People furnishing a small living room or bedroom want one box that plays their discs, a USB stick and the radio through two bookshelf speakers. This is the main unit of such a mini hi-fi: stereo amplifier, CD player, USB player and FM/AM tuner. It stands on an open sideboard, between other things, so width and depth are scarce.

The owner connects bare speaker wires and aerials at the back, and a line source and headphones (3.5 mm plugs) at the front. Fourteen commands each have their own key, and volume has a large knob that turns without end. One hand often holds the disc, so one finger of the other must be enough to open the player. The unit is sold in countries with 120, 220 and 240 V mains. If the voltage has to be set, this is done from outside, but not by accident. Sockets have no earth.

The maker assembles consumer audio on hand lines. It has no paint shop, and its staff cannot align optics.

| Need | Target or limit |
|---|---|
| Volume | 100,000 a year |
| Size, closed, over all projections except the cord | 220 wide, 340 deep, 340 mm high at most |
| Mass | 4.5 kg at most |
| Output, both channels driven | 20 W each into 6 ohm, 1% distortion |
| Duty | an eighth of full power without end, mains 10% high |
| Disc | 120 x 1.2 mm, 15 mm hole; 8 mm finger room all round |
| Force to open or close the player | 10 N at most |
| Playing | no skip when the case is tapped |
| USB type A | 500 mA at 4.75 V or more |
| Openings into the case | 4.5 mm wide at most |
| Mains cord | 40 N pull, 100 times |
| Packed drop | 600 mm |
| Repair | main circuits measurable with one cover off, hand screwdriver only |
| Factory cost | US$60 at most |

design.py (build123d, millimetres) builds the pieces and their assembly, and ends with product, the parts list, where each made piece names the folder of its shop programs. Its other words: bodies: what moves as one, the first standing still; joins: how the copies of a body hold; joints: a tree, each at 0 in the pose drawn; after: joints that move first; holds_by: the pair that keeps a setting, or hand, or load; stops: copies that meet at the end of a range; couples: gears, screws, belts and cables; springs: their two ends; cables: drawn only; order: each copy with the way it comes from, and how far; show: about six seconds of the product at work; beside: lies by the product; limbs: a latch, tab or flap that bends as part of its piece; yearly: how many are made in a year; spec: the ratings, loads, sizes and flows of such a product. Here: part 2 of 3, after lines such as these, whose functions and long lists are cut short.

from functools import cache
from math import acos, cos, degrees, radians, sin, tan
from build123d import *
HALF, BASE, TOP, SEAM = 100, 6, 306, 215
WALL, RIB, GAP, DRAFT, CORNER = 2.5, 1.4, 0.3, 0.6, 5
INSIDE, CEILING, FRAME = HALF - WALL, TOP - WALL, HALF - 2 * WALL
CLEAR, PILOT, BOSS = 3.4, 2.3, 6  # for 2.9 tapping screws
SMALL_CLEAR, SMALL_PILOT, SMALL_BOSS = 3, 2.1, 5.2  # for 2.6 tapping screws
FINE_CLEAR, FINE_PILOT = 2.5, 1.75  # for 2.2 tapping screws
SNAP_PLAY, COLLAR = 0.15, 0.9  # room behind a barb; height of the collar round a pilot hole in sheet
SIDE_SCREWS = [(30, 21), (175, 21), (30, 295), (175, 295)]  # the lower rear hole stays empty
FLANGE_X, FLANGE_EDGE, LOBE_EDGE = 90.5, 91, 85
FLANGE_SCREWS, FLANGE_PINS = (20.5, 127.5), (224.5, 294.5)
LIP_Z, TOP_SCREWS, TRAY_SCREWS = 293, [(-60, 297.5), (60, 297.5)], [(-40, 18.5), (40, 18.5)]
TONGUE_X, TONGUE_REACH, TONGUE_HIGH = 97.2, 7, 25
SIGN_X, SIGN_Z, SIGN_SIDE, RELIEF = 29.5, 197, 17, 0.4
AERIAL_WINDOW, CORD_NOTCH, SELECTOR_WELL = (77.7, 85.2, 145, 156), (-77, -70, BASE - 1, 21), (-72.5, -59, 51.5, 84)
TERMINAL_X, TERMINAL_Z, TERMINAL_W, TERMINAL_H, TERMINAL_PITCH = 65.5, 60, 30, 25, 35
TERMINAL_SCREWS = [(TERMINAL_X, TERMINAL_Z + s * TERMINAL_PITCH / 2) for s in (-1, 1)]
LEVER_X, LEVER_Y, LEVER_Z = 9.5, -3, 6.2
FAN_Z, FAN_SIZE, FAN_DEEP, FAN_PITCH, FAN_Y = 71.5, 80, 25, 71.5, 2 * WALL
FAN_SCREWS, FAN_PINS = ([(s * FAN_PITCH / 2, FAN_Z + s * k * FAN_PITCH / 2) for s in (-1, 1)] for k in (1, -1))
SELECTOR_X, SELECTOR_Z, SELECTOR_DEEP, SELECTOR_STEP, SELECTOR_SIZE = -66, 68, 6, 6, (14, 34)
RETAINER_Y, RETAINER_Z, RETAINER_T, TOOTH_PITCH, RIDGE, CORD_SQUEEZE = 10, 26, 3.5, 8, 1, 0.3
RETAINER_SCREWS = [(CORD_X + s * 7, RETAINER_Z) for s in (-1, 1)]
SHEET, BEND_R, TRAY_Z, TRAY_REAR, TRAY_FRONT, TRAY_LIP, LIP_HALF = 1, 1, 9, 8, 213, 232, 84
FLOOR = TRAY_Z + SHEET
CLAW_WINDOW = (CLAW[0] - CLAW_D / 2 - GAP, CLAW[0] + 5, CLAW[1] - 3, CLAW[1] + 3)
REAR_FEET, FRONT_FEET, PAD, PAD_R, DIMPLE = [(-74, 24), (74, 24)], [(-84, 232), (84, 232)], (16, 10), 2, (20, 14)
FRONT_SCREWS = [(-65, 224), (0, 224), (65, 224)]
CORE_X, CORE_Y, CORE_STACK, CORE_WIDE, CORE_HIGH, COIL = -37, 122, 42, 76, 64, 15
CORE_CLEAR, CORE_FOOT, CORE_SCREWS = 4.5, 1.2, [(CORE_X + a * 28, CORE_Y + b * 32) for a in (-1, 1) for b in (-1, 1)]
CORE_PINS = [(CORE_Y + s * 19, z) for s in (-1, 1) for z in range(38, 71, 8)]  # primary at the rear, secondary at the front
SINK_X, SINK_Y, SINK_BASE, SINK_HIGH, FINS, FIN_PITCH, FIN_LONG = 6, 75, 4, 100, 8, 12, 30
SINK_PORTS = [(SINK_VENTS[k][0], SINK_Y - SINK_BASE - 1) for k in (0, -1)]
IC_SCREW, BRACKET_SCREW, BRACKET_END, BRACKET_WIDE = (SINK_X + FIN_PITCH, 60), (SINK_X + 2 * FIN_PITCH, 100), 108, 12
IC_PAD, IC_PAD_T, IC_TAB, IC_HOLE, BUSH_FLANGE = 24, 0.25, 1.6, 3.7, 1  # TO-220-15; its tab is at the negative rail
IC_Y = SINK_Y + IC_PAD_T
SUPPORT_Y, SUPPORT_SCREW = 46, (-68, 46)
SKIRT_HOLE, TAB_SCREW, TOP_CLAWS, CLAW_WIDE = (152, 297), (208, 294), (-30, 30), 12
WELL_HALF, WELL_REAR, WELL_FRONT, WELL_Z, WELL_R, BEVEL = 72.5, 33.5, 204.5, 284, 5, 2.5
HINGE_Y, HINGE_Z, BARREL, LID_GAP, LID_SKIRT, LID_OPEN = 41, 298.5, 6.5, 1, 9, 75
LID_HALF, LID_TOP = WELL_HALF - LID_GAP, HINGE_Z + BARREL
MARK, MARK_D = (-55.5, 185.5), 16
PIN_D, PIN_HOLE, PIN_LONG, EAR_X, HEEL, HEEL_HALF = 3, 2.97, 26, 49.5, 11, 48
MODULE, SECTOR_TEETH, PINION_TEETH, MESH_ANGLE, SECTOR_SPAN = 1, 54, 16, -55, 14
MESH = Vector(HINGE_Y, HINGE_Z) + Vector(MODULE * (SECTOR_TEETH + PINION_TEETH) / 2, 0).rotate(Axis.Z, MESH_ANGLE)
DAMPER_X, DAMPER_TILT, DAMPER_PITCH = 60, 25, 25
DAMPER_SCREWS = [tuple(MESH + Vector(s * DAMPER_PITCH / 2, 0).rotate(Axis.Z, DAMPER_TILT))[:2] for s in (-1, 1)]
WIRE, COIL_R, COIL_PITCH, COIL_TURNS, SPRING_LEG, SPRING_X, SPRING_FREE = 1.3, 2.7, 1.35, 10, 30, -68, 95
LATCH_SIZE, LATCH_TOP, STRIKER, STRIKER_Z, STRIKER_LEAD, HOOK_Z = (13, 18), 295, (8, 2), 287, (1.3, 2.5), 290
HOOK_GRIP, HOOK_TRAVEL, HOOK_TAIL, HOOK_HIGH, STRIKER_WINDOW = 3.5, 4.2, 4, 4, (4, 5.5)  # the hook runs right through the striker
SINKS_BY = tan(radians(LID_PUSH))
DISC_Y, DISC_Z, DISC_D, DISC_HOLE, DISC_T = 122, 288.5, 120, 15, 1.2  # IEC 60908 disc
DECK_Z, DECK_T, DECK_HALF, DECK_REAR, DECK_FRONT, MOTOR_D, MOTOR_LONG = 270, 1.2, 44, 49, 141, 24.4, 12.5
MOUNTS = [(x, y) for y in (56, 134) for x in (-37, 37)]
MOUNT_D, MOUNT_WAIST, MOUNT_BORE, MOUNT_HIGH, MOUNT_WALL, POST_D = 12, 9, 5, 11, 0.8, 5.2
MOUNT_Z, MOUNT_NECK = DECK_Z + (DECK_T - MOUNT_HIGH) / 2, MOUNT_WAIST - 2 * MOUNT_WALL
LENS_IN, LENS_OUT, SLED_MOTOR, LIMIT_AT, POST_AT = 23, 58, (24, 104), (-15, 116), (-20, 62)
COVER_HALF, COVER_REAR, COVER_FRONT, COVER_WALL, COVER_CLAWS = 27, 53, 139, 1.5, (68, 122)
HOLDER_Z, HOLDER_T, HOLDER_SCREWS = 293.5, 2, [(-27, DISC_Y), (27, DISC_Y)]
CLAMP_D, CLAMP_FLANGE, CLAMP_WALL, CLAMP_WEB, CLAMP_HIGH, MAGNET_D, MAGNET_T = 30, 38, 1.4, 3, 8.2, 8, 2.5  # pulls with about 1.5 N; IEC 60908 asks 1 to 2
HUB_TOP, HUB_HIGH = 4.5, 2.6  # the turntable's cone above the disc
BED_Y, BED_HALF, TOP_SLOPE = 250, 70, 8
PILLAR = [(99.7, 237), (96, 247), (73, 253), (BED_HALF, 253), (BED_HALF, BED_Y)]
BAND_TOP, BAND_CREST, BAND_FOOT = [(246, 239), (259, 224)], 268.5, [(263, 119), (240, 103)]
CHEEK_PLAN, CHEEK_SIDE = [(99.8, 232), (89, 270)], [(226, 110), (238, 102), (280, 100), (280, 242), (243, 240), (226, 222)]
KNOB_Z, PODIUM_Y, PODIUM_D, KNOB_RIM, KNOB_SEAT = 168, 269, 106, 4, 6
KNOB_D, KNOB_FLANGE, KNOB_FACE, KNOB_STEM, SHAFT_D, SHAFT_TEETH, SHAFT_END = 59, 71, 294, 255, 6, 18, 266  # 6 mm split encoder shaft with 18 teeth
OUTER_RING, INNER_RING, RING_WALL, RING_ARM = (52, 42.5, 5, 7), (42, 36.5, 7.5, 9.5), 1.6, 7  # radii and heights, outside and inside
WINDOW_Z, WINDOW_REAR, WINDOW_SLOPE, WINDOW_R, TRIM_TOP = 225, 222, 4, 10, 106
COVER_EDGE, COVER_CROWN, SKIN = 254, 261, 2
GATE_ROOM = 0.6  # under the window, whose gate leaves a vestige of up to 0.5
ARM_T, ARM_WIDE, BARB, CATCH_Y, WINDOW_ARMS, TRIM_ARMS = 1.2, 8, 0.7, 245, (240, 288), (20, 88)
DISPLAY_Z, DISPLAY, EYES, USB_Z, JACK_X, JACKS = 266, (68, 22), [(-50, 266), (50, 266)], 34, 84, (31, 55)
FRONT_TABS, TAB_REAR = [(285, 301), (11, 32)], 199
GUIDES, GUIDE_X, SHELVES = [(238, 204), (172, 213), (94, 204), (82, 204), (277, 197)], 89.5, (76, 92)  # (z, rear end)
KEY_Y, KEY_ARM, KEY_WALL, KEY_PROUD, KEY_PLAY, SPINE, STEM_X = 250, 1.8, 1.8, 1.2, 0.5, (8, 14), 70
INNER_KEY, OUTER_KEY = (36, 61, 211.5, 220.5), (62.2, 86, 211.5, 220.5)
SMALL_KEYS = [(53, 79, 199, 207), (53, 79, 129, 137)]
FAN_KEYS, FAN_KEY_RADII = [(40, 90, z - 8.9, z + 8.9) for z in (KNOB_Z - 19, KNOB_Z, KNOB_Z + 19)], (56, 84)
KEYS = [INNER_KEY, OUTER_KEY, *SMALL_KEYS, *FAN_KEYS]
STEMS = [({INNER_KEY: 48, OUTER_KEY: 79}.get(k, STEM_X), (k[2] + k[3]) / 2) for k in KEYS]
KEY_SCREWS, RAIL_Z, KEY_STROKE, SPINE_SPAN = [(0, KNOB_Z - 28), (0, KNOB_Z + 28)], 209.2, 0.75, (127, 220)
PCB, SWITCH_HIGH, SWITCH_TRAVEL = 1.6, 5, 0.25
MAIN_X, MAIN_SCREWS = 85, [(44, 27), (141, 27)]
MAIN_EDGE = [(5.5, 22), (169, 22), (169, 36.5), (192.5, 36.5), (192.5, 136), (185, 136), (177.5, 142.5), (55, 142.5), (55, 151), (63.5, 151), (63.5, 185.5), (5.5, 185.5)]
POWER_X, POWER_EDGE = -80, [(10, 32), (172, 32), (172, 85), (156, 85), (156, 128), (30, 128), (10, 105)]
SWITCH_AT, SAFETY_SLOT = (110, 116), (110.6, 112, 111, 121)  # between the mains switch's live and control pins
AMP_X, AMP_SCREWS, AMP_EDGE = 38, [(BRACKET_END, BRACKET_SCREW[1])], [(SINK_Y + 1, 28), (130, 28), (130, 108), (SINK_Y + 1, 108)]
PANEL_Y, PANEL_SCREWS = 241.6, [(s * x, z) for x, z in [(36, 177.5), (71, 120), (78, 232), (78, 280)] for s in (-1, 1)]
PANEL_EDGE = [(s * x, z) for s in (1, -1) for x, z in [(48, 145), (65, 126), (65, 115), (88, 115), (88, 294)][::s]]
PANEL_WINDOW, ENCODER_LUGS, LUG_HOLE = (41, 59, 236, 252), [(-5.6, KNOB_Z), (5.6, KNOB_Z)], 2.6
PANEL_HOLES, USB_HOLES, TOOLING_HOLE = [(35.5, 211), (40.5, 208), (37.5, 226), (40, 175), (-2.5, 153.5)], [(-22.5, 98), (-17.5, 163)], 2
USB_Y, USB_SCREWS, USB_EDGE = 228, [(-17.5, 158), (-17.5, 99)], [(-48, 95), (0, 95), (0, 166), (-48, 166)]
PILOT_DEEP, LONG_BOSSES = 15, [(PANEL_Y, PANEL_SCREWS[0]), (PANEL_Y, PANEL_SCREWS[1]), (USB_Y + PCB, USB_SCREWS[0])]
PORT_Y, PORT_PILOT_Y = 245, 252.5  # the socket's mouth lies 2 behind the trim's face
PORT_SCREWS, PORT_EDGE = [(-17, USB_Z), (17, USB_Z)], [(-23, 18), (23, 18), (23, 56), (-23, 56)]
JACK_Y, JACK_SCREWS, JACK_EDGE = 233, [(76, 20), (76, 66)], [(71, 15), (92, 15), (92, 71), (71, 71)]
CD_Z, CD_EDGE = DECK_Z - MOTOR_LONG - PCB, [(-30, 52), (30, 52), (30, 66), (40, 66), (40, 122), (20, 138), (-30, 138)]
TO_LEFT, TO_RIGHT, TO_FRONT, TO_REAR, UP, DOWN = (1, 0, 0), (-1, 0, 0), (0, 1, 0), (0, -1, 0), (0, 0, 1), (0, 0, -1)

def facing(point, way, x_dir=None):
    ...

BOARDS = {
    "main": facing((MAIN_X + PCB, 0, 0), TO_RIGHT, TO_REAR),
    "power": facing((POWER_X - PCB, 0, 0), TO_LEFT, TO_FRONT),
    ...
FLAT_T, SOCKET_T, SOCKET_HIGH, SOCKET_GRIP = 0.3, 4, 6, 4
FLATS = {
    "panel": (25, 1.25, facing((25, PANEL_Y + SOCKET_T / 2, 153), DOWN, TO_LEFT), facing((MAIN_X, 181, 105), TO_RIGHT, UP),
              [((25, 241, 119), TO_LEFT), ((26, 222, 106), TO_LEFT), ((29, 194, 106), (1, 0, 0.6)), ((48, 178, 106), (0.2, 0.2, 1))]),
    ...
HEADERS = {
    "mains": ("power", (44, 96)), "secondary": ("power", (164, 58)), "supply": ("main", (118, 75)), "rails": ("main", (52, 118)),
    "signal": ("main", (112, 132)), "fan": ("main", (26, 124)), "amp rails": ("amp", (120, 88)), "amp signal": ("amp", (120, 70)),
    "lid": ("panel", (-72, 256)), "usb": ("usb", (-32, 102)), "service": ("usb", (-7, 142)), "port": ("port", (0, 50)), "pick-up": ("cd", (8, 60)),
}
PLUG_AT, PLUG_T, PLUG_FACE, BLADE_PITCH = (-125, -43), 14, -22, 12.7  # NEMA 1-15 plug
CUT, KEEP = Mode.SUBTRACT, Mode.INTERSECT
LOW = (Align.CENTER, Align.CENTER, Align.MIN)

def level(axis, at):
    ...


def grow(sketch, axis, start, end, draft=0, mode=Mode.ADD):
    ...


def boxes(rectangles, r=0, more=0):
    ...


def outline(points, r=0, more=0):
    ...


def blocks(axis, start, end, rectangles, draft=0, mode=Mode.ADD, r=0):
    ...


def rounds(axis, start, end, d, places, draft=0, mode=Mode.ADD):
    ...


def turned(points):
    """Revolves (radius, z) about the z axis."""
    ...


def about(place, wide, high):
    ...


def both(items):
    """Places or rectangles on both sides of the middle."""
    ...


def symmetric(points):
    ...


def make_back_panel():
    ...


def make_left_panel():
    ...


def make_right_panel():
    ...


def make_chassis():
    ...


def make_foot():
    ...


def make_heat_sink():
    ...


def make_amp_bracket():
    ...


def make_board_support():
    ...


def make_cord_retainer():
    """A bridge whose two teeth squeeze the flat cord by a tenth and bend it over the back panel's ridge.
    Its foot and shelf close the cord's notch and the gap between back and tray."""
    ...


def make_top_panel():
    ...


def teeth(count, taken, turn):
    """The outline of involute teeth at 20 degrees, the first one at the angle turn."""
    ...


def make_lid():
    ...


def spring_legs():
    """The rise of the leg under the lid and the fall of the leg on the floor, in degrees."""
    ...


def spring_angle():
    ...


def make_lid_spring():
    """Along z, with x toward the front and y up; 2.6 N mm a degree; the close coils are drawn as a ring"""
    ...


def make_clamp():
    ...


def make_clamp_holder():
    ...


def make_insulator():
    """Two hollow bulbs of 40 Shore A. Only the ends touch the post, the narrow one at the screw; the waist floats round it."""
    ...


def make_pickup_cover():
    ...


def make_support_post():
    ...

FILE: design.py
def band_side(more):
    """The control band seen from the side, grown by more."""
    with BuildSketch() as s:
        with BuildLine():
            Polyline(BAND_FOOT[0], BAND_FOOT[1], (SEAM + 5, BAND_FOOT[1][1]), (SEAM + 5, BAND_TOP[0][1]), *BAND_TOP)
            ThreePointArc(BAND_TOP[1], (BAND_CREST, KNOB_Z), BAND_FOOT[0])
        make_face()
        if more:
            offset(amount=more, kind=Kind.INTERSECTION, mode=Mode.REPLACE)
    return s.sketch

def window_top(y):
    return TOP - 0.8 - (y - WINDOW_REAR) * tan(radians(WINDOW_SLOPE))


@cache
def front_body(inset):
    """The front panel as a solid that runs on behind the seam; with an inset, the room in it."""
    rear, far = SEAM - 22, KNOB_FACE
    side = [(rear, BASE - 22 * tan(radians(DRAFT))), (far, BASE + (far - SEAM) * tan(radians(DRAFT))), (far, TOP - (far - SEAM) * tan(radians(TOP_SLOPE))), (rear, TOP + 22 * tan(radians(TOP_SLOPE)))]
    bed = [(SEAM, window_top(SEAM) - SKIN), (BED_Y, window_top(BED_Y) - SKIN), (BED_Y, WINDOW_Z - GAP), (far, WINDOW_Z - 1), (far, TOP + 9), (SEAM, TOP + 9)]
    with BuildPart() as cheek:
        grow(outline(CHEEK_SIDE, more=inset), "x", 0, HALF + 9)
        grow(outline([*CHEEK_PLAN[::-1], (HALF + 9, 2 * CHEEK_PLAN[0][1] - CHEEK_PLAN[1][1] + 6), (HALF + 9, far), (CHEEK_PLAN[1][0], far)], more=inset), "z", 0, TOP, mode=KEEP)
    with BuildPart() as recess:
        grow(outline(bed, more=inset), "x", -HALF, HALF)
        grow(boxes([(-BED_HALF, BED_HALF, WINDOW_REAR, far + 20)], WINDOW_R + inset, inset), "z", 0, TOP + 20, mode=KEEP)
    with BuildPart() as p:
        grow(outline(symmetric([(2 * HALF - PILLAR[0][0], rear), *PILLAR]), more=-inset), "z", 0, TOP + 9)
        grow(outline(side, more=-inset), "x", -HALF - 1, HALF + 1, mode=KEEP)
        grow(band_side(-inset), "x", inset + 1 - HALF, HALF - 1 - inset)
        rounds("y", BED_Y - WALL - 1, PODIUM_Y - inset, PODIUM_D - 2 * inset, [(0, KNOB_Z)], DRAFT)
        add([cheek.part, cheek.part.mirror(Plane.YZ), recess.part], mode=CUT)
    return p.part


def key_outlines(more=0):
    """The seven keys of one side, grown by more."""
    with BuildSketch() as s:
        with Locations((0, KNOB_Z)):
            Circle(FAN_KEY_RADII[1] + more)
            Circle(FAN_KEY_RADII[0] - more, mode=CUT)
        add(boxes(FAN_KEYS, more=more if more < 0 else 2 * more), mode=KEEP)
        add(boxes([INNER_KEY, OUTER_KEY, *SMALL_KEYS], 2.5 + more, more))
        if more > 0:
            add(boxes([(INNER_KEY[0], OUTER_KEY[1], *INNER_KEY[2:])], 2.5 + more, more))
    return s.sketch + s.sketch.mirror(Plane.YZ)

def make_front_panel():
    far = PODIUM_Y
    seats = [(PANEL_Y, PANEL_SCREWS), (USB_Y + PCB, USB_SCREWS), (JACK_Y, JACK_SCREWS), (PORT_Y, PORT_SCREWS), (KEY_Y + KEY_ARM, KEY_SCREWS)]
    with BuildPart() as inner:
        for y, places in seats:
            rounds("y", far, y, SMALL_BOSS + 0.6, places, DRAFT)
            rounds("y", y, y + PILOT_DEEP, SMALL_PILOT, places, DRAFT, CUT)
        blocks("y", SEAM, TAB_REAR, both([(FRAME + 0.05, INSIDE, *z) for z in FRONT_TABS]), DRAFT)
        blocks("y", SEAM, far, both([(FRAME + 0.05, INSIDE, *z) for z in FRONT_TABS]), -DRAFT)
        for z, end in GUIDES:
            blocks("y", far, end, both([(GUIDE_X - 0.4, GUIDE_X + 2.3, z - 5.4, z + 5), (GUIDE_X, FRAME + 0.4, z - 5.4, z - 2.7)]), DRAFT)
            blocks("y", far, SEAM + TONGUE_REACH + 1, both([(GUIDE_X + 1, HALF, z - 5.4, z - 2.7)]), DRAFT)
        blocks("y", BED_Y, PANEL_Y - 6, [(-BED_HALF + 5, BED_HALF - 5, z - 0.9, z + 0.9) for z in SHELVES], DRAFT)
        blocks("y", BED_Y, CATCH_Y, both([(BED_HALF, BED_HALF + 2, z - ARM_WIDE / 2, z + ARM_WIDE / 2) for z in WINDOW_ARMS + TRIM_ARMS]))
        blocks("y", SEAM, far, [(x - 5, x + 5, BASE + 2, TRAY_Z - 0.18) for x, _ in FRONT_SCREWS], -DRAFT)
        add(front_body(WALL / 2), mode=KEEP)
    with BuildPart() as p:
        add(front_body(0))
        add(front_body(WALL), mode=CUT)
        blocks("y", 0, SEAM, [(-HALF - 9, HALF + 9, 0, TOP + 9)], mode=CUT)
        add(inner.part)
        rounds("y", BED_Y, PORT_PILOT_Y + 1.5, SMALL_BOSS, PORT_SCREWS, DRAFT)
        rounds("y", PORT_Y, PORT_PILOT_Y, SMALL_PILOT, PORT_SCREWS, DRAFT, CUT)
        # holes of the screws and claws in the tabs and the floor
        for s in (-1, 1):
            with Locations(facing((s * (INSIDE - 0.07), *TAB_SCREW), (s, 0, 0))):
                CounterSinkHole(CLEAR / 2, 3.1, WALL, 90)
            blocks("x", s * (FRAME - 1), s * HALF, [CLAW_WINDOW], mode=CUT)
            grow(outline([(s * FRAME, TAB_REAR + 3), (s * FRAME, TAB_REAR), (s * (FRAME + 1.1), TAB_REAR)]), "z", *FRONT_TABS[1], mode=CUT)
        rounds("z", BASE - 1, TRAY_Z, CLEAR, FRONT_SCREWS, mode=CUT)
        # openings in the face
        grow(key_outlines(KEY_PLAY), "y", KEY_Y, far + 1, mode=CUT)
        blocks("y", BED_Y - WALL, BED_Y, [about((0, DISPLAY_Z), *DISPLAY), about((0, USB_Z), 18, 10)], mode=CUT, r=1)
        blocks("y", BED_Y - WALL, BED_Y, both([(BED_HALF - WALL, BED_HALF, z - ARM_WIDE / 2 - GAP, z + ARM_WIDE / 2 + GAP) for z in WINDOW_ARMS + TRIM_ARMS]), mode=CUT)
        rounds("y", BED_Y - WALL, BED_Y, 10, EYES, mode=CUT)
        rounds("y", PANEL_Y, far, 7, [(JACK_X, z) for z in JACKS], mode=CUT)
        rounds("y", far - WALL, far, 11, [(0, KNOB_Z)], mode=CUT)
        for y, place in LONG_BOSSES:
            rounds("y", far, y + PILOT_DEEP + 2, 3, [place], DRAFT, CUT)
        for _, r, *_ in (OUTER_RING, INNER_RING):
            with BuildSketch(mode=Mode.PRIVATE) as slots:
                with PolarLocations(r, 4, 45):
                    Rectangle(10, RING_ARM + 1.2)
                Circle(r + 2, mode=KEEP)
                Circle(r - GAP, mode=CUT)
            grow(Pos(0, KNOB_Z) * slots.sketch, "y", far - WALL, far, mode=CUT)
    return p.part


def cover_plan(inset):
    """The crowned plan that the window and the lower trim share."""
    x = BED_HALF - GAP
    with BuildSketch() as s:
        with BuildLine():
            ThreePointArc((x, COVER_EDGE - inset), (0, COVER_CROWN - inset), (-x, COVER_EDGE - inset))
            Polyline((-x, COVER_EDGE - inset), (-x, SEAM), (x, SEAM), (x, COVER_EDGE - inset))
        make_face()
    return s.sketch


def fascia_body(inset, low, high, slope):
    """A crowned solid from z = low to high at the bed; its top falls toward the front by slope."""
    side = [(y, z + s * (inset + (y - BED_Y) * tan(radians(a)))) for z, s, a in ((low, 1, DRAFT), (high, -1, slope)) for y in (SEAM, KNOB_FACE)[::s]]
    with BuildPart() as p:
        grow(cover_plan(inset), "z", 0, TOP + 9)
        grow(outline(side), "x", -HALF, HALF, mode=KEEP)
    return p.part


def snap_arms(heights):
    x, root, catch, tip = BED_HALF - GAP, COVER_EDGE - 1, CATCH_Y - SNAP_PLAY, CATCH_Y - 2.5
    with BuildPart() as arm:
        grow(outline([(x, root), (x + 0.1, catch), (x + 0.1 + BARB, catch), (x + 0.1 + BARB, catch - 0.5), (x - 0.1, tip), (x - ARM_T, tip), (x - ARM_T - 0.15, root)]), "z", -ARM_WIDE, ARM_WIDE)
        blocks("y", root, tip, [about((x, 0), 9, ARM_WIDE)], DRAFT, KEEP)
    with Locations(*[(0, 0, z) for z in heights]):
        add([arm.part, arm.part.mirror(Plane.YZ)])


WINDOW_SPAN, TRIM_SPAN = (WINDOW_Z - GAP + GATE_ROOM, window_top(BED_Y), WINDOW_SLOPE), (BASE + 0.5, TRIM_TOP, DRAFT)


def make_window():
    with BuildPart() as p:
        add(fascia_body(0, *WINDOW_SPAN))
        add(fascia_body(SKIN - 0.05, *WINDOW_SPAN), mode=CUT)
        blocks("y", SEAM, BED_Y, [(-HALF, HALF, 0, DISPLAY_Z)], mode=CUT)
        grow(boxes([(-BED_HALF, BED_HALF, WINDOW_REAR, KNOB_FACE)], WINDOW_R, -GAP), "z", 0, TOP, mode=KEEP)
        snap_arms(WINDOW_ARMS)
    return p.part


def make_lower_trim():
    port = about((0, USB_Z), 20, 11)
    with BuildPart() as p:
        add(fascia_body(0, *TRIM_SPAN))
        add(fascia_body(SKIN, *TRIM_SPAN), mode=CUT)
        blocks("y", SEAM, BED_Y, [(-HALF, HALF, 0, TOP)], mode=CUT)
        blocks("y", COVER_CROWN, COVER_CROWN - 3, [port], mode=CUT, r=1.5)
        with BuildPart(mode=Mode.PRIVATE) as field:
            blocks("y", BED_Y, KNOB_FACE, [(-48, 48, -10, 58)], r=7)
            blocks("y", BED_Y, KNOB_FACE, [(-15, 15, -10, 50)], mode=CUT, r=5)
            grow(cover_plan(RELIEF), "z", -10, TOP, mode=CUT)
        add(field.part, mode=CUT)
        snap_arms(TRIM_ARMS)
    return p.part


def make_ring(outer, inner, low, high):
    t, hook = RING_WALL, -WALL - SNAP_PLAY
    with BuildPart() as arm:
        turned([(inner, high - t), (inner - 0.1, hook), (inner - 0.8, hook), (inner - 0.8, hook - 0.5), (inner + 0.3, hook - 2.5), (inner + ARM_T - 0.15, hook - 2.5), (inner + ARM_T + 0.1, high - t)])
        blocks("z", high - t, hook - 2.5, [about((inner, 0), 10, RING_ARM)], DRAFT, KEEP)
    with BuildPart() as p:
        turned([(outer, 0), (outer - 0.15, low), (inner + 2, high), (inner, high), (inner, high - t), (inner + 2, high - t), (outer - t - 0.1, low - t + 0.5), (outer - t, 0)])
        with PolarLocations(0, 4, 45):
            add(arm.part)
    return p.part


def make_outer_ring():
    return make_ring(*OUTER_RING)


def make_inner_ring():
    return make_ring(*INNER_RING)


def knurl(more=0):
    return outline([Vector(SHAFT_D / 2 + more - 0.3 * (k % 2), 0).rotate(Axis.Z, 180 * k / SHAFT_TEETH) for k in range(2 * SHAFT_TEETH)])


def make_knob():
    r, flange, face, rim = KNOB_D / 2, KNOB_FLANGE / 2, KNOB_FACE - PODIUM_Y, KNOB_RIM
    mouth, end = KNOB_STEM - PODIUM_Y, SHAFT_END - PODIUM_Y
    with BuildPart() as p:
        with BuildSketch(Plane.XZ) as section:
            Polygon((0, face), (0, face - SKIN), (r - SKIN - 0.5, face - SKIN), (r - SKIN + 0.5, rim + 5), (flange - SKIN - 0.1, rim + 3), (flange - SKIN, rim), (flange, rim), (flange - 0.1, rim + 4.5), (r + 0.5, rim + 6.5), (r - 0.5, face), align=None)
            fillet(section.vertices().group_by(Axis.Y)[-1].sort_by(Axis.X)[-1], 2)
        revolve()
        rounds("z", face - SKIN, mouth, 9.6, [(0, 0)], DRAFT)
        rounds("z", mouth, end - KNOB_SEAT, SHAFT_D + 0.4, [(0, 0)], 2 * DRAFT, CUT)
        grow(knurl(-0.04), "z", mouth, end, mode=CUT)
        rounds("z", end, face - SKIN, SHAFT_D - 0.8, [(0, 0)], DRAFT, CUT)
    return p.part


@cache
def key_caps(inset):
    with BuildPart() as p:
        grow(key_outlines(-inset), "y", KEY_Y, PODIUM_Y + 3, DRAFT)
        grow(band_side(KEY_PROUD - inset), "x", -HALF, HALF, mode=KEEP)
    return p.part


def make_key_set():
    arms = [(SPINE[0], STEM_X if k in FAN_KEYS else k[0] + 1, z - 2.5, z + 2.5) for k, (_, z) in zip(KEYS, STEMS) if k is not OUTER_KEY]
    rail = [(SPINE[0], STEM_X + 4, RAIL_Z - 1.1, RAIL_Z + 1.1), (STEM_X - 4, STEM_X + 4, RAIL_Z, OUTER_KEY[2] + 1)]
    spine = [(*SPINE, *SPINE_SPAN), (0, SPINE[1], SPINE_SPAN[0], KEY_SCREWS[0][1] + 5), (0, SPINE[1], KEY_SCREWS[1][1] - 5, SPINE_SPAN[1])]
    with BuildPart() as stems:
        blocks("y", PODIUM_Y + 3, KEY_Y, both([about(at, 2, k[3] - k[2] - 1.4) for k, at in zip(KEYS, STEMS)]), DRAFT)
        blocks("y", KEY_Y, PANEL_Y + SWITCH_HIGH + KEY_STROKE - SWITCH_TRAVEL, both([about(at, 1.4, 3.5) for at in STEMS]), DRAFT)
        grow(band_side(KEY_PROUD - KEY_WALL / 2), "x", -HALF, HALF, mode=KEEP)
    with BuildPart() as p:
        blocks("y", KEY_Y, KEY_Y + KEY_ARM, both(arms + rail + spine))
        blocks("y", KEY_Y + KEY_ARM, KEY_Y + 3, both([spine[0], (SPINE[0], INNER_KEY[1], *rail[0][2:])]) + [(-SPINE[1], SPINE[1], SPINE_SPAN[0], SPINE_SPAN[0] + 6)], DRAFT)
        add(key_caps(0))
        add(key_caps(KEY_WALL), mode=CUT)
        add(stems.part)
        rounds("y", KEY_Y, KEY_Y + KEY_ARM, SMALL_CLEAR, KEY_SCREWS, mode=CUT)
    return p.part


def on_board(board, points):
    """Places on a board, from the product's coordinates to the board's own."""
    return [(a * sum(BOARDS[board].x_dir), b) for a, b in points]


def make_board(board, edge, holes, d):
    with BuildPart() as p:
        grow(outline(on_board(board, edge), 1), "z", 0, PCB)
        rounds("z", 0, PCB, d, on_board(board, holes), mode=CUT)
    return p.part


def make_main_board():
    return make_board("main", MAIN_EDGE, MAIN_SCREWS, 3.2)


def make_power_board():
    with BuildPart() as p:
        add(make_board("power", POWER_EDGE, CORE_PINS, 1.5))
        blocks("z", 0, PCB, [SAFETY_SLOT], mode=CUT, r=0.6)
    return p.part


def make_amp_board():
    return make_board("amp", AMP_EDGE, AMP_SCREWS, 3.2)


def make_panel_board():
    with BuildPart() as p:
        add(make_board("panel", PANEL_EDGE, PANEL_SCREWS, SMALL_CLEAR))
        rounds("z", 0, PCB, 8, on_board("panel", USB_SCREWS[:1]), mode=CUT)
        rounds("z", 0, PCB, LUG_HOLE, ENCODER_LUGS, mode=CUT)
        rounds("z", 0, PCB, TOOLING_HOLE, on_board("panel", PANEL_HOLES), mode=CUT)
        blocks("z", 0, PCB, [(-PANEL_WINDOW[0], -PANEL_WINDOW[1], *PANEL_WINDOW[2:])], mode=CUT, r=3)
    return p.part


def make_usb_board():
    with BuildPart() as p:
        add(make_board("usb", USB_EDGE, USB_SCREWS, SMALL_CLEAR))
        rounds("z", 0, PCB, TOOLING_HOLE, on_board("usb", USB_HOLES), mode=CUT)
    return p.part


def make_port_board():
    return make_board("port", PORT_EDGE, PORT_SCREWS, SMALL_CLEAR)


def make_jack_board():
    return make_board("jack", JACK_EDGE, JACK_SCREWS, SMALL_CLEAR)


def make_cd_board():
    return make_board("cd", CD_EDGE, [POST_AT], FINE_CLEAR)


# Bought parts
def make_screw(d, length, washer=0, head=1.9, high=0.83, point=0.8):
    """A pan-head screw; head, high and point are in diameters."""
    head, high, point = head * d, high * d, point * d
    with BuildPart() as p:
        turned([(0, -length), ((d - point) / 2, -length), (d / 2, point - length), (d / 2, 0), (head / 2, 0), (head / 2, 0.55 * high), (0.33 * head, high), (0, high)])
        if washer:
            rounds("z", 0, 0.8, washer, [(0, 0)])
        blocks("z", high, high / 2, [about((0, 0), d, d / 4), about((0, 0), d / 4, d)], mode=CUT)
    return p.part


def make_lock_nut():
    with BuildPart() as p:
        with BuildSketch():
            RegularPolygon(3.5, 6, major_radius=False)
        extrude(amount=3.2)
        Cylinder(3.3, 5, align=LOW)
        Hole(2)
    return p.part


def make_countersunk_screw():
    with BuildPart() as p:
        turned([(0, -10), (0.1, -10), (1.5, -6.4), (1.5, -1.5), (3, 0), (0, 0)])
        blocks("z", 0, -1, [about((0, 0), 3, 0.7), about((0, 0), 0.7, 3)], mode=CUT)
    return p.part


def make_rod(d, length, edge):
    with BuildPart() as p:
        Cylinder(d / 2, length, align=LOW)
        chamfer(p.edges().filter_by(GeomType.CIRCLE), edge)
    return p.part


def make_hinge_pin():
    """The knurl stands 0.08 proud and bites into the lid's ear; it is drawn as grooves"""
    with BuildPart() as p:
        add(make_rod(PIN_D, PIN_LONG, 0.3))
        with PolarLocations(PIN_D / 2, 12):
            Box(0.3, 0.3, 4, rotation=(0, 0, 45), align=LOW, mode=CUT)
    return p.part


def make_transformer():
    top = FLOOR + 2 + CORE_HIGH
    with BuildPart() as p:
        blocks("z", FLOOR, FLOOR + CORE_FOOT, [about((CORE_X, CORE_Y), CORE_STACK + 26, CORE_WIDE)], r=2)
        blocks("z", FLOOR, top, [about((CORE_X, CORE_Y), CORE_STACK, CORE_WIDE)], r=1)
        blocks("z", FLOOR + 15, top - 13, [about((CORE_X, CORE_Y), CORE_STACK + 2 * COIL, 50)], r=10)
        blocks("x", CORE_X, POWER_X, [(y - 3, y + 3, CORE_PINS[0][1] - 4, CORE_PINS[4][1] + 4) for y, _ in CORE_PINS[::5]])
        rounds("x", POWER_X, POWER_X - PCB - 2, 1.3, CORE_PINS)
        rounds("z", FLOOR, FLOOR + CORE_FOOT, CORE_CLEAR, CORE_SCREWS, mode=CUT)
    return p.part


def make_fan_frame():
    with BuildPart() as p:
        blocks("z", 0, FAN_DEEP, [about((0, 0), FAN_SIZE, FAN_SIZE)], r=4)
        rounds("z", 0, FAN_DEEP, FAN_SIZE - 3, [(0, 0)], mode=CUT)
        blocks("z", 0, 2.5, [about((0, 0), FAN_SIZE, 3), about((0, 0), 3, FAN_SIZE)])
        rounds("z", 0, 3, 34, [(0, 0)])
        rounds("z", 3, 16, 8, [(0, 0)])
        rounds("z", 0, FAN_DEEP, 4.3, [(x, z - FAN_Z) for x, z in FAN_SCREWS + FAN_PINS], mode=CUT)
    return p.part


def make_fan_rotor():
    with BuildPart() as p:
        with Locations((0, 0, 13.5)), PolarLocations(26, 7):
            Box(26, 24, 1.2, rotation=(42, 0, 0))
        rounds("z", 0, FAN_DEEP, FAN_SIZE - 5, [(0, 0)], mode=KEEP)
        rounds("z", 3.5, FAN_DEEP - 1, 34, [(0, 0)])
        rounds("z", 3.5, 16.1, 8.1, [(0, 0)], mode=CUT)
    return p.part


def make_terminal():
    x, z = TERMINAL_X, TERMINAL_Z
    with BuildPart() as p:
        blocks("y", WALL, -8, [about((x, z), TERMINAL_W, TERMINAL_H)])
        blocks("y", WALL, 5, [about((x, z), TERMINAL_W + 2, TERMINAL_PITCH + 8)], r=2)
        blocks("y", 5.5, 17, [(x - TERMINAL_W / 2, MAIN_X, z - TERMINAL_H / 2, z + TERMINAL_H / 2)])
        blocks("y", 5, 5.5, [about((x, z), TERMINAL_W, TERMINAL_H)])
        rounds("y", 5, 12, BOSS, TERMINAL_SCREWS)
        rounds("y", WALL, 12, PILOT, TERMINAL_SCREWS, mode=CUT)
        blocks("y", -8, 1, [about((x + a * 12, z + b * LEVER_Z), 9, 9.6) for a in (-1, 1) for b in (-1, 1)], mode=CUT)
        blocks("y", -8, -7, [about((x + a * 3.8, z + b * LEVER_Z), 6, 9.6) for a in (-1, 1) for b in (-1, 1)], mode=CUT)
        rounds("y", -8, 0, 3.5, [(x + a * 3.8, z + b * LEVER_Z) for a in (-1, 1) for b in (-1, 1)], mode=CUT)
    return p.part


def make_terminal_lever():
    with BuildPart() as p:
        rounds("z", -4.75, 4.75, 3.8, [(0, 0)])
        grow(outline([(-1, 0), (-1, -5), (3, -10.5), (5.5, -10.5), (2, -4), (1.8, 0)], 0.4), "z", -4.5, 4.5)
    return p.part


def make_selector():
    y = SELECTOR_DEEP + 2.2
    with BuildPart() as p:
        blocks("y", y, y + 11, [about((SELECTOR_X, SELECTOR_Z), *SELECTOR_SIZE)])
        blocks("y", y + 3, y + 11, [(POWER_X, SELECTOR_X, SELECTOR_Z - 24, SELECTOR_Z + 24)])
        blocks("y", y, y + 3, [about((SELECTOR_X, SELECTOR_Z), 5.1, 2 * SELECTOR_STEP + 5)], mode=CUT)
    return p.part


def make_selector_slider():
    with BuildPart() as p:
        blocks("y", SELECTOR_DEEP - 3, SELECTOR_DEEP + 5.2, [about((SELECTOR_X, SELECTOR_Z + SELECTOR_STEP), 5, 5)])  # at 120 V; 220 and 240 V lie below
    return p.part

def make_power_ic():
    x, z = IC_SCREW
    with BuildPart() as p:
        blocks("y", IC_Y, IC_Y + IC_TAB, [(x - 3.5, AMP_X - 4, z - 10, z + 10)])
        blocks("y", IC_Y, IC_Y + 4.5, [(x + 5, AMP_X - 4, z - 10, z + 10)])
        blocks("y", IC_Y + 3, IC_Y + 10, [(AMP_X - 4, AMP_X, z - 9.3, z + 9.3)])  # the rows of leads
        rounds("y", IC_Y, IC_Y + IC_TAB, IC_HOLE, [IC_SCREW], mode=CUT)
    return p.part


def make_insulating_pad():
    x, z = IC_SCREW
    with BuildPart() as p:
        blocks("y", SINK_Y, IC_Y, [about((x + IC_PAD / 4, z), IC_PAD, IC_PAD)])
        rounds("y", SINK_Y, IC_Y, 3, [IC_SCREW], mode=CUT)
    return p.part


def make_insulating_bush():
    with BuildPart() as p:
        rounds("z", 0, BUSH_FLANGE, 6.2, [(0, 0)])
        rounds("z", 0, 0.1 - IC_TAB, IC_HOLE - 0.1, [(0, 0)])
        Hole(1.5)
    return p.part


def make_deck():
    top, motors = DECK_Z + DECK_T, [(0, DISC_Y), SLED_MOTOR]
    with BuildPart() as p:
        blocks("z", DECK_Z, top, [(-DECK_HALF, DECK_HALF, DECK_REAR, DECK_FRONT)], r=2)
        rounds("z", DECK_Z, top, MOUNT_WAIST, MOUNTS, mode=CUT)
        blocks("z", DECK_Z, top, [about((x * 1.15, y), 10, MOUNT_WAIST - 2) for x, y in MOUNTS], mode=CUT)
        blocks("z", DECK_Z, top, both([(COVER_HALF - WALL, COVER_HALF + 0.2, y - 3.2, y + 3.2) for y in COVER_CLAWS]), mode=CUT)
        rounds("z", DECK_Z, DECK_Z - MOTOR_LONG, MOTOR_D, motors)
        blocks("z", DECK_Z, DECK_Z - MOTOR_LONG, [about(LIMIT_AT, 3, 6)])  # the sled's limit switch
        rounds("z", top, top + 6, 6, motors[:1])
        blocks("z", top, top + 2, both([(10, 13, DISC_Y - LENS_OUT - 7, DISC_Y - LENS_IN + 9)]))  # sled rails
        rounds("z", DECK_Z, top, FINE_CLEAR, [POST_AT], mode=CUT)
    return p.part


def make_turntable():
    hub = DISC_HOLE / 2
    with BuildPart() as p:
        turned([(0, DECK_Z + DECK_T + 6 - DISC_Z), (1, DECK_Z + DECK_T + 6 - DISC_Z), (1, -6), (5, -6), (5, -2), (CLAMP_D / 2, -2), (CLAMP_D / 2, 0), (hub, 0), (hub, DISC_T), (HUB_TOP, DISC_T + HUB_HIGH), (0, DISC_T + HUB_HIGH)])
    return p.part


def make_pickup():
    top = DECK_Z + DECK_T
    with BuildPart() as p:
        blocks("z", top + 0.1, top + 2, [about((0, 0), 19.8, 12)])
        blocks("z", top + 2, top + 9, [about((0, 0), 30, 12)])
        blocks("z", top + 9, DISC_Z - 3, [about((0, 0), 12, 10)], r=2)
        rounds("z", DISC_Z - 3, DISC_Z - 2, 5, [(0, 0)], 30)
    return p.part


def make_disc():
    with BuildPart() as p:
        Cylinder(DISC_D / 2, DISC_T, align=LOW)
        Hole(DISC_HOLE / 2)
    return p.part


def make_damper():
    with BuildPart() as p:
        with BuildSketch():
            SlotCenterToCenter(DAMPER_PITCH, 7)
            with GridLocations(DAMPER_PITCH, 0, 2, 1):
                Circle(FINE_CLEAR / 2, mode=CUT)
        extrude(amount=1.6)
        Cylinder(7.5, 7, align=LOW)
        rounds("z", 2.9, 6.1, 10.2, [(0, 0)], mode=CUT)
        rounds("z", 6, 7, 4.1, [(0, 0)], mode=CUT)
    return p.part


def make_pinion():
    with BuildPart() as p:
        rounds("z", -4, -1, 10, [(0, 0)])
        rounds("z", -1, 1, 4, [(0, 0)])
        grow(teeth(PINION_TEETH, PINION_TEETH, MESH_ANGLE + 180 + 180 / PINION_TEETH), "z", 1, 5)
    return p.part


def make_latch():
    (wide, deep), catch = LATCH_SIZE, WELL_Z - WALL - SNAP_PLAY
    with BuildPart() as p:
        blocks("z", WELL_Z - 14, LATCH_TOP, [about(MARK, wide, deep)])
        blocks("z", WELL_Z, WELL_Z + 1.2, [about(MARK, wide + 3, deep + 3)])
        for s in (-1, 1):
            x = MARK[0] + s * wide / 2
            grow(outline([(x, catch), (x + s * BARB, catch), (x, catch - 4.5)]), "y", MARK[1] - 3, MARK[1] + 3)
        blocks("z", LATCH_TOP, STRIKER_Z - (MARK[1] - HINGE_Y) * SINKS_BY, [about(MARK, 9, 4.5)], mode=CUT)
        blocks("z", HOOK_Z, HOOK_Z + HOOK_HIGH + 0.1, [(MARK[0] - 1.55, MARK[0] + 1.55, MARK[1] - HOOK_TAIL - HOOK_TRAVEL - 0.1, MARK[1] + HOOK_GRIP)], mode=CUT)
    return p.part


def make_latch_hook():
    """The striker pushes it back by a ramp of 45 degrees."""
    tail, tip = MARK[1] - HOOK_TAIL, MARK[1] - STRIKER[1] / 2 + HOOK_GRIP
    with BuildPart() as p:
        grow(outline([(tail, HOOK_Z), (tip, HOOK_Z), (tip - HOOK_HIGH, HOOK_Z + HOOK_HIGH), (tail, HOOK_Z + HOOK_HIGH)]), "x", MARK[0] - 1.5, MARK[0] + 1.5)
    return p.part


def make_encoder():
    with BuildPart() as p:
        Box(12, 12, 6.5, align=LOW)
        Cylinder(3.5, 11.5, align=LOW)
        rounds("z", 6.5, 11.5, SHAFT_D + 0.05, [(0, 0)], mode=CUT)
    return p.part


def make_encoder_shaft():
    with BuildPart() as p:
        rounds("z", 6.5, KNOB_STEM - PANEL_Y - 1, SHAFT_D, [(0, 0)])
        grow(knurl(), "z", 6.5, SHAFT_END - PANEL_Y)
        blocks("z", SHAFT_END - PANEL_Y, SHAFT_END - PANEL_Y - KNOB_SEAT, [about((0, 0), 1, 2 * SHAFT_D)], mode=CUT)
    return p.part


def make_display():
    with BuildPart() as p:
        Box(DISPLAY[0] + 10, DISPLAY[1] + 6, 5.5, align=LOW)
        blocks("z", 5.5, 5.2, [about((0, 0), *DISPLAY)], mode=CUT)
    return p.part


def make_jack():
    with BuildPart() as p:
        Box(9, 10, 12, align=LOW)
        Cylinder(3, 18, align=LOW)
        rounds("z", 18, 3, 3.6, [(0, 0)], mode=CUT)  # for a 3.5 mm plug
    return p.part


def make_aerial_socket():
    x, z = MAIN_X - 3.5, (AERIAL_WINDOW[2] + AERIAL_WINDOW[3]) / 2
    with BuildPart() as p:
        blocks("y", RELIEF, 12, [about((x, z), 7, 10.4)])
        rounds("y", RELIEF, 8, 1.5, [(x, z + k) for k in (-3, 0, 3)], mode=CUT)
    return p.part


def make_usb_socket():
    high = COVER_CROWN - 2 - PORT_Y
    with BuildPart() as p:
        Box(13.1, 5.7, high, align=LOW)
        blocks("z", high, 2, [about((0, 0), 12.5, 5.1)], mode=CUT)
        blocks("z", 1, high - 1, [about((0, 1.1), 11.1, 1.8)])
    return p.part


def make_socket(cores, pitch):
    with BuildPart() as p:
        Box((cores + 1) * pitch + 2, SOCKET_T, SOCKET_HIGH, align=LOW)
        blocks("z", SOCKET_HIGH, SOCKET_HIGH - SOCKET_GRIP, [about((0, 0), (cores + 1) * pitch, FLAT_T - 0.04)], mode=CUT)
    return p.part


def make_flat_cable(cores, pitch, first, last, way):
    lead = lambda socket: [(socket.offset(SOCKET_HIGH + k).origin, socket.x_dir) for k in (-SOCKET_GRIP, 0, 2, 4)]
    guides = [*lead(first), *way, *lead(last)[::-1]]
    knots = [0, 0, 0, *range(len(guides) - 2), *[len(guides) - 3] * 3]
    edges = [Edge.make_bspline([Vector(at) + Vector(across).normalized() * s * (cores + 1) * pitch / 2 for at, across in guides], knots, 3) for s in (-1, 1)]
    with BuildPart() as p:
        thicken(Face.make_surface_from_curves(*edges), FLAT_T / 2, both=True)
    return p.part


def make_plug():
    with BuildPart() as p:
        grow(outline(symmetric([(9, PLUG_FACE), (9, -17), (6.5, -13), (6.5, -10)])), "z", 1.5, PLUG_T - 1.5)
        blocks("y", -10, -7.5, [(-8, 8, 0, PLUG_T)], r=1.5)
        rounds("y", -7.5, 2, 8, [(0, PLUG_T / 2)], 3)
    return p.part


def make_blade():
    with BuildPart() as p:
        blocks("x", -0.75, 0.75, [(-16, 0, -3.175, 3.175)])
        fillet(p.edges().filter_by(Axis.X).group_by(Axis.Y)[0], 2)
        rounds("x", -1, 1, 3.2, [(-12, 0)], mode=CUT)
    return p.part


def seats(axis, at, places, way):
    """Places for parts that stand on a face and point the given way."""
    return [facing(level(axis, at).from_local_coords(p), way).location for p in places]


def header(name, high=9, aside=0):
    """Where a harness leaves its header, and which way."""
    board, (a, b) = HEADERS[name]
    side = -1 if name in ("lid", "port") else 1
    return ["frame", BOARDS[board].from_local_coords((*on_board(board, [(a + aside, b)])[0], PCB / 2 + side * high)), BOARDS[board].z_dir * side]


ON_KNOB = facing((0, PODIUM_Y, KNOB_Z), TO_FRONT, TO_RIGHT)
ON_ENCODER = ON_KNOB.offset(PANEL_Y - PODIUM_Y)
ON_DAMPER = facing((DAMPER_X, MESH.X, MESH.Y), TO_LEFT, TO_FRONT)
ON_FAN = facing((0, FAN_Y, FAN_Z), TO_FRONT, TO_LEFT)
ON_SPRING = facing((SPRING_X, HINGE_Y, HINGE_Z), TO_LEFT, TO_FRONT)
LEVERS = [(a, (TERMINAL_X + a * LEVER_X, LEVER_Y, TERMINAL_Z + b * LEVER_Z)) for b in (1, -1) for a in (-1, 1)]
LOOSE_SCREWS = [(-125, 170 + 8 * k) for k in range(5)]  # those of the left side panel
WIDE_FLATS, NARROW_FLATS, JACK_FLATS = FLATS["panel"][2:4], FLATS["usb"][2:4] + FLATS["cd"][2:4], FLATS["jack"][2:4]

if __name__ == "__main__":
    screw, small_screw, fan_screw = make_screw(2.9, 9.5), make_screw(2.6, 8), make_screw(5, 13, head=1.6, high=0.4, point=0.3)
    bolt, nut = make_screw(4, 10, head=2, high=0.775, point=0.15), make_lock_nut()
    foot, insulator, lever, blade, jack, pin = make_foot(), make_insulator(), make_terminal_lever(), make_blade(), make_jack(), make_hinge_pin()
    floating_screw, flat_screw, fine_screw = make_screw(2.6, 8, 10), make_countersunk_screw(), make_screw(2.2, 6.5)
    wide_socket, narrow_socket, jack_socket = (make_socket(*FLATS[k][:2]) for k in ("panel", "usb", "jack"))
    assembly = Compound(children=[
        Location() * make_chassis(),  # Chassis-1
        *[Pos(at) * foot for at in REAR_FEET + FRONT_FEET],  # Foot pad
        Location() * make_back_panel(),  # Back panel-1
        Location() * make_right_panel(),  # Right side panel-1
        Pos(-228, 132, HALF) * Rot(0, 0, 45) * Rot(0, 90, 0) * make_left_panel(),  # Left side panel-1
        Location() * make_top_panel(),  # Top panel-1
        Location() * make_front_panel(),  # Front panel-1
        Location() * make_window(),  # Display window-1
        Location() * make_lower_trim(),  # Lower trim-1
        ON_KNOB * make_outer_ring(),  # Outer ring-1
        ON_KNOB * make_inner_ring(),  # Inner ring-1
        ON_KNOB * make_knob(),  # Volume knob-1
        Location() * make_key_set(),  # Key set-1
        Location() * make_lid(),  # CD lid-1
        *[facing((s * EAR_X, HINGE_Y, HINGE_Z), (s, 0, 0)) * pin for s in (-1, 1)],  # Hinge pin
        ON_SPRING * make_lid_spring(),  # Lid spring-1
        ON_DAMPER * Rot(0, 0, DAMPER_TILT) * make_damper(),  # Damper-1
        ON_DAMPER.offset(7) * make_pinion(),  # Damper pinion-1
        Location() * make_latch(),  # Lid latch-1
        Location() * make_latch_hook(),  # Latch hook-1
        Pos(0, DISC_Y, DISC_Z + DISC_T) * make_clamp(),  # Disc clamp-1
        Pos(0, DISC_Y, DISC_Z + DISC_T + CLAMP_WEB + CLAMP_WALL) * make_rod(MAGNET_D, MAGNET_T, 0.15),  # Magnet-1
        Pos(0, DISC_Y, HOLDER_Z) * make_clamp_holder(),  # Clamp holder-1
        Pos(0, DISC_Y, DISC_Z) * make_disc(),  # Disc-1
        Location() * make_deck(),  # CD deck-1
        Pos(0, DISC_Y, DISC_Z) * make_turntable(),  # Turntable-1
        Pos(0, DISC_Y - LENS_IN) * make_pickup(),  # Optical pick-up-1
        Location() * make_pickup_cover(),  # Pick-up cover-1
        Pos(*POST_AT, DECK_Z - MOTOR_LONG) * make_support_post(),  # Support post-1
        *[Pos(*at, MOUNT_Z) * insulator for at in MOUNTS[:2]],  # Grey insulator
        *[Pos(*at, MOUNT_Z) * insulator for at in MOUNTS[2:]],  # Blue insulator
        Location() * make_transformer(),  # Transformer-1
        Location() * make_board_support(),  # Board support-1
        Location() * make_heat_sink(),  # Heat sink-1
        Location() * make_power_ic(),  # Power IC-1
        Location() * make_insulating_pad(),  # Insulating pad-1
        seats("y", IC_Y + IC_TAB, [IC_SCREW], TO_FRONT)[0] * make_insulating_bush(),  # Insulating bush-1
        Location() * make_amp_bracket(),  # Amplifier bracket-1
        ON_FAN * make_fan_frame(),  # Fan-1
        ON_FAN * make_fan_rotor(),  # Fan rotor-1
        Location() * make_cord_retainer(),  # Cord retainer-1
        BOARDS["main"] * make_main_board(),  # Main board-1
        BOARDS["power"] * make_power_board(),  # Power board-1
        BOARDS["amp"] * make_amp_board(),  # Amplifier board-1
        BOARDS["panel"] * make_panel_board(),  # Panel board-1
        BOARDS["usb"] * make_usb_board(),  # USB board-1
        BOARDS["port"] * make_port_board(),  # USB socket board-1
        BOARDS["jack"] * make_jack_board(),  # Jack board-1
        BOARDS["cd"] * make_cd_board(),  # CD board-1
        Location() * make_terminal(),  # Speaker terminal-1
        Location() * make_aerial_socket(),  # Aerial socket-1
        facing((0, PORT_Y, USB_Z), TO_FRONT, TO_RIGHT) * make_usb_socket(),  # USB socket-1
        *[Pos(at) * Rot(0, 90 - 90 * a, 0) * lever for a, at in LEVERS],  # Terminal lever
        Location() * make_selector(),  # Voltage selector-1
        Location() * make_selector_slider(),  # Selector slider-1
        ON_ENCODER * make_encoder(),  # Encoder-1
        ON_ENCODER * make_encoder_shaft(),  # Encoder shaft-1
        facing((0, PANEL_Y, DISPLAY_Z), TO_FRONT, TO_RIGHT) * make_display(),  # Display-1
        *[facing((JACK_X, JACK_Y, z), TO_FRONT, TO_RIGHT) * jack for z in JACKS],  # Mini jack
        *[at * wide_socket for at in WIDE_FLATS],  # Socket 25
        *[at * narrow_socket for at in NARROW_FLATS],  # Socket 21
        *[at * jack_socket for at in JACK_FLATS],  # Socket 9
        Location() * make_flat_cable(*FLATS["panel"]),  # Panel flat cable-1
        Location() * make_flat_cable(*FLATS["usb"]),  # USB flat cable-1
        Location() * make_flat_cable(*FLATS["cd"]),  # CD flat cable-1
        Location() * make_flat_cable(*FLATS["jack"]),  # Jack flat cable-1
        Pos(PLUG_AT) * make_plug(),  # Plug-1
        *[Pos(PLUG_AT) * Pos(s * BLADE_PITCH / 2, PLUG_FACE, PLUG_T / 2) * blade for s in (-1, 1)],  # Plug blade
        *[at * screw for at in seats("y", WALL, TRAY_SCREWS, TO_REAR) + seats("y", 0.6, TOP_SCREWS, TO_REAR) + seats("y", 0, TERMINAL_SCREWS, TO_REAR)],  # Back screw
        *[at * screw for at in seats("x", -INSIDE, SIDE_SCREWS[1:], TO_RIGHT) + seats("y", 0, [(-FLANGE_X, z) for z in FLANGE_SCREWS], TO_REAR) + seats("z", screw.bounding_box().max.Z, LOOSE_SCREWS, DOWN)],  # Side screw
        *[at * screw for at in seats("z", BASE + 0.1, FRONT_SCREWS, DOWN) + seats("z", TRAY_Z, SINK_PORTS, DOWN)],  # Floor screw
        *[at * flat_screw for s in (-1, 1) for at in seats("x", s * (INSIDE - 0.15), [TAB_SCREW], (s, 0, 0))],  # Countersunk screw

        *[at * screw for at in seats("x", MAIN_X + PCB, MAIN_SCREWS, TO_LEFT)],  # Main board screw
        *[at * screw for at in seats("y", IC_Y + IC_TAB + BUSH_FLANGE, [IC_SCREW], TO_FRONT) + seats("y", SINK_Y + SHEET, [BRACKET_SCREW], TO_FRONT) + seats("x", AMP_X + PCB, AMP_SCREWS, TO_LEFT)],  # Amplifier screw
        *[at * screw for at in seats("z", TRAY_Z, [SUPPORT_SCREW], DOWN)],  # Support screw
        *[at * screw for at in seats("y", RETAINER_Y + RETAINER_T, RETAINER_SCREWS, TO_FRONT)],  # Retainer screw
        *[at * bolt for at in seats("z", TRAY_Z, CORE_SCREWS, DOWN)],  # Transformer screw

        *[at * nut for at in seats("z", FLOOR + CORE_FOOT, CORE_SCREWS, UP)],  # Transformer nut
        *[at * fan_screw for at in seats("y", WALL, FAN_SCREWS, TO_REAR)],  # Fan screw
        *[at * small_screw for at in seats("y", KEY_Y, KEY_SCREWS, TO_REAR)],  # Key screw
        *[at * small_screw for y, places in [(PANEL_Y - PCB, PANEL_SCREWS), (PORT_Y - PCB, PORT_SCREWS), (JACK_Y - PCB, JACK_SCREWS), (USB_Y, USB_SCREWS)] for at in seats("y", y, places, TO_REAR)],  # Board screw
        *[at * small_screw for at in seats("z", HOLDER_Z, HOLDER_SCREWS, DOWN)],  # Holder screw
        *[at * fine_screw for at in seats("x", DAMPER_X + 1.6, DAMPER_SCREWS, TO_LEFT)],  # Damper screw
        *[at * floating_screw for at in seats("z", MOUNT_Z, MOUNTS, DOWN)],  # Floating screw
        *[at * fine_screw for at in seats("z", DECK_Z + DECK_T, [POST_AT], UP) + seats("z", CD_Z, [POST_AT], DOWN)],  # Post screw
    ])


def copies(name, first, last):
    return [f"{name}-{k}" for k in range(first, last + 1)]


def put(names, way=None, travel=30, **more):
    return {"put": [names] if isinstance(names, str) else names, **({"from": way, "travel": travel} if way else {}), **more}


def group(name, *steps):
    return {"group": name, "steps": list(steps)}


def made(folder, material, finish, **more):
    return {"folder": folder, "material": material, "finish": finish, **more}


def bought(name, finish, material, grams, **more):
    return {"bought": name, "finish": finish, "material": material, "grams": grams, **more}


def key_limb(k, side):
    """A key on its arm, which bends at its root until the stem has closed the switch."""
    x0, x1, z0, z1 = KEYS[k]
    outer = KEYS[k] is OUTER_KEY
    root, z = (INNER_KEY[1] + 0.6, RAIL_Z) if outer else (SPINE[1] + 0.5, STEMS[k][1])
    xs = sorted([side * root, side * (x1 + 0.5)])
    box = [[xs[0], PANEL_Y, (RAIL_Z - 1.1 if outer else z0) - 0.5], [xs[1], PODIUM_Y + 3, z1 + 0.5]]
    return {"name": f"key {k + 1 + len(KEYS) * (side < 0)}", "of": "Key set-1", "box": box, "at": [side * root, KEY_Y + KEY_ARM / 2, z], "axis": [0, 0, -side], "range": [0, round(degrees(KEY_STROKE / (STEMS[k][0] - root)), 2)]}


def spring_tip(k):
    rise, fall = spring_legs()
    return ON_SPRING.from_local_coords(Vector(SPRING_LEG, (COIL_R, -COIL_R)[k], k * COIL_PITCH * spring_angle() / 360).rotate(Axis.Z, (rise, -fall)[k]))


def wire(d, finish, *through):
    return {"d": d, "finish": finish, "through": [p if p[0] == "frame" else ["frame", *p] for p in through]}


CLAMP_FLOAT = [round(z - DISC_Z - DISC_T - CLAMP_HIGH, 2) for z in (HOLDER_Z + HOLDER_T + CLAMP_WALL, LID_TOP - WALL)]  # from the holder to the lid
CLAMP_RISE = round((DISC_Y + CLAMP_D / 2 - HINGE_Y) * SINKS_BY + 0.1, 1)  # the disc lifts the clamp in its holder when the lid is pushed
LEADS = [(1.25, "red rubber"), (-1.25, "black rubber")]
CASE, BLACK, STEEL = "#34363a plastic", "black plastic", "zinc steel"
FAN, DRIVE, DAMPER, LATCH = "fan 80 x 80 x 25, 12 V 1.2 W", "DA11 CD traverse mechanism with spindle motor, sled motor, limit switch and 16-pin optical pick-up, 5 V 1 W", "rotary damper 20 N mm with 16-tooth pinion", "push-push latch with switch, 1.5 mm overtravel"
TERMINAL, SELECTOR, ENCODER, PLUG = "four-way spring speaker terminal", "three-position voltage selector switch 250 V 3 A", "rotary encoder with detents, 6 mm knurled split shaft", "flat mains cord H03VVH2-F 2 x 0.75 with NEMA 1-15 plug"

product = {
    "name": "Mini hi-fi main unit",
    "yearly": 100000,
    "pieces": {
        "Chassis": made("chassis", "galvanised steel DX51D", STEEL),
        "Foot pad": made("foot_pad", "rubber", "black rubber"),
        "Back panel": made("back_panel", "ABS V0", CASE),
        "Right side panel": made("right_side_panel", "ABS V0", CASE),
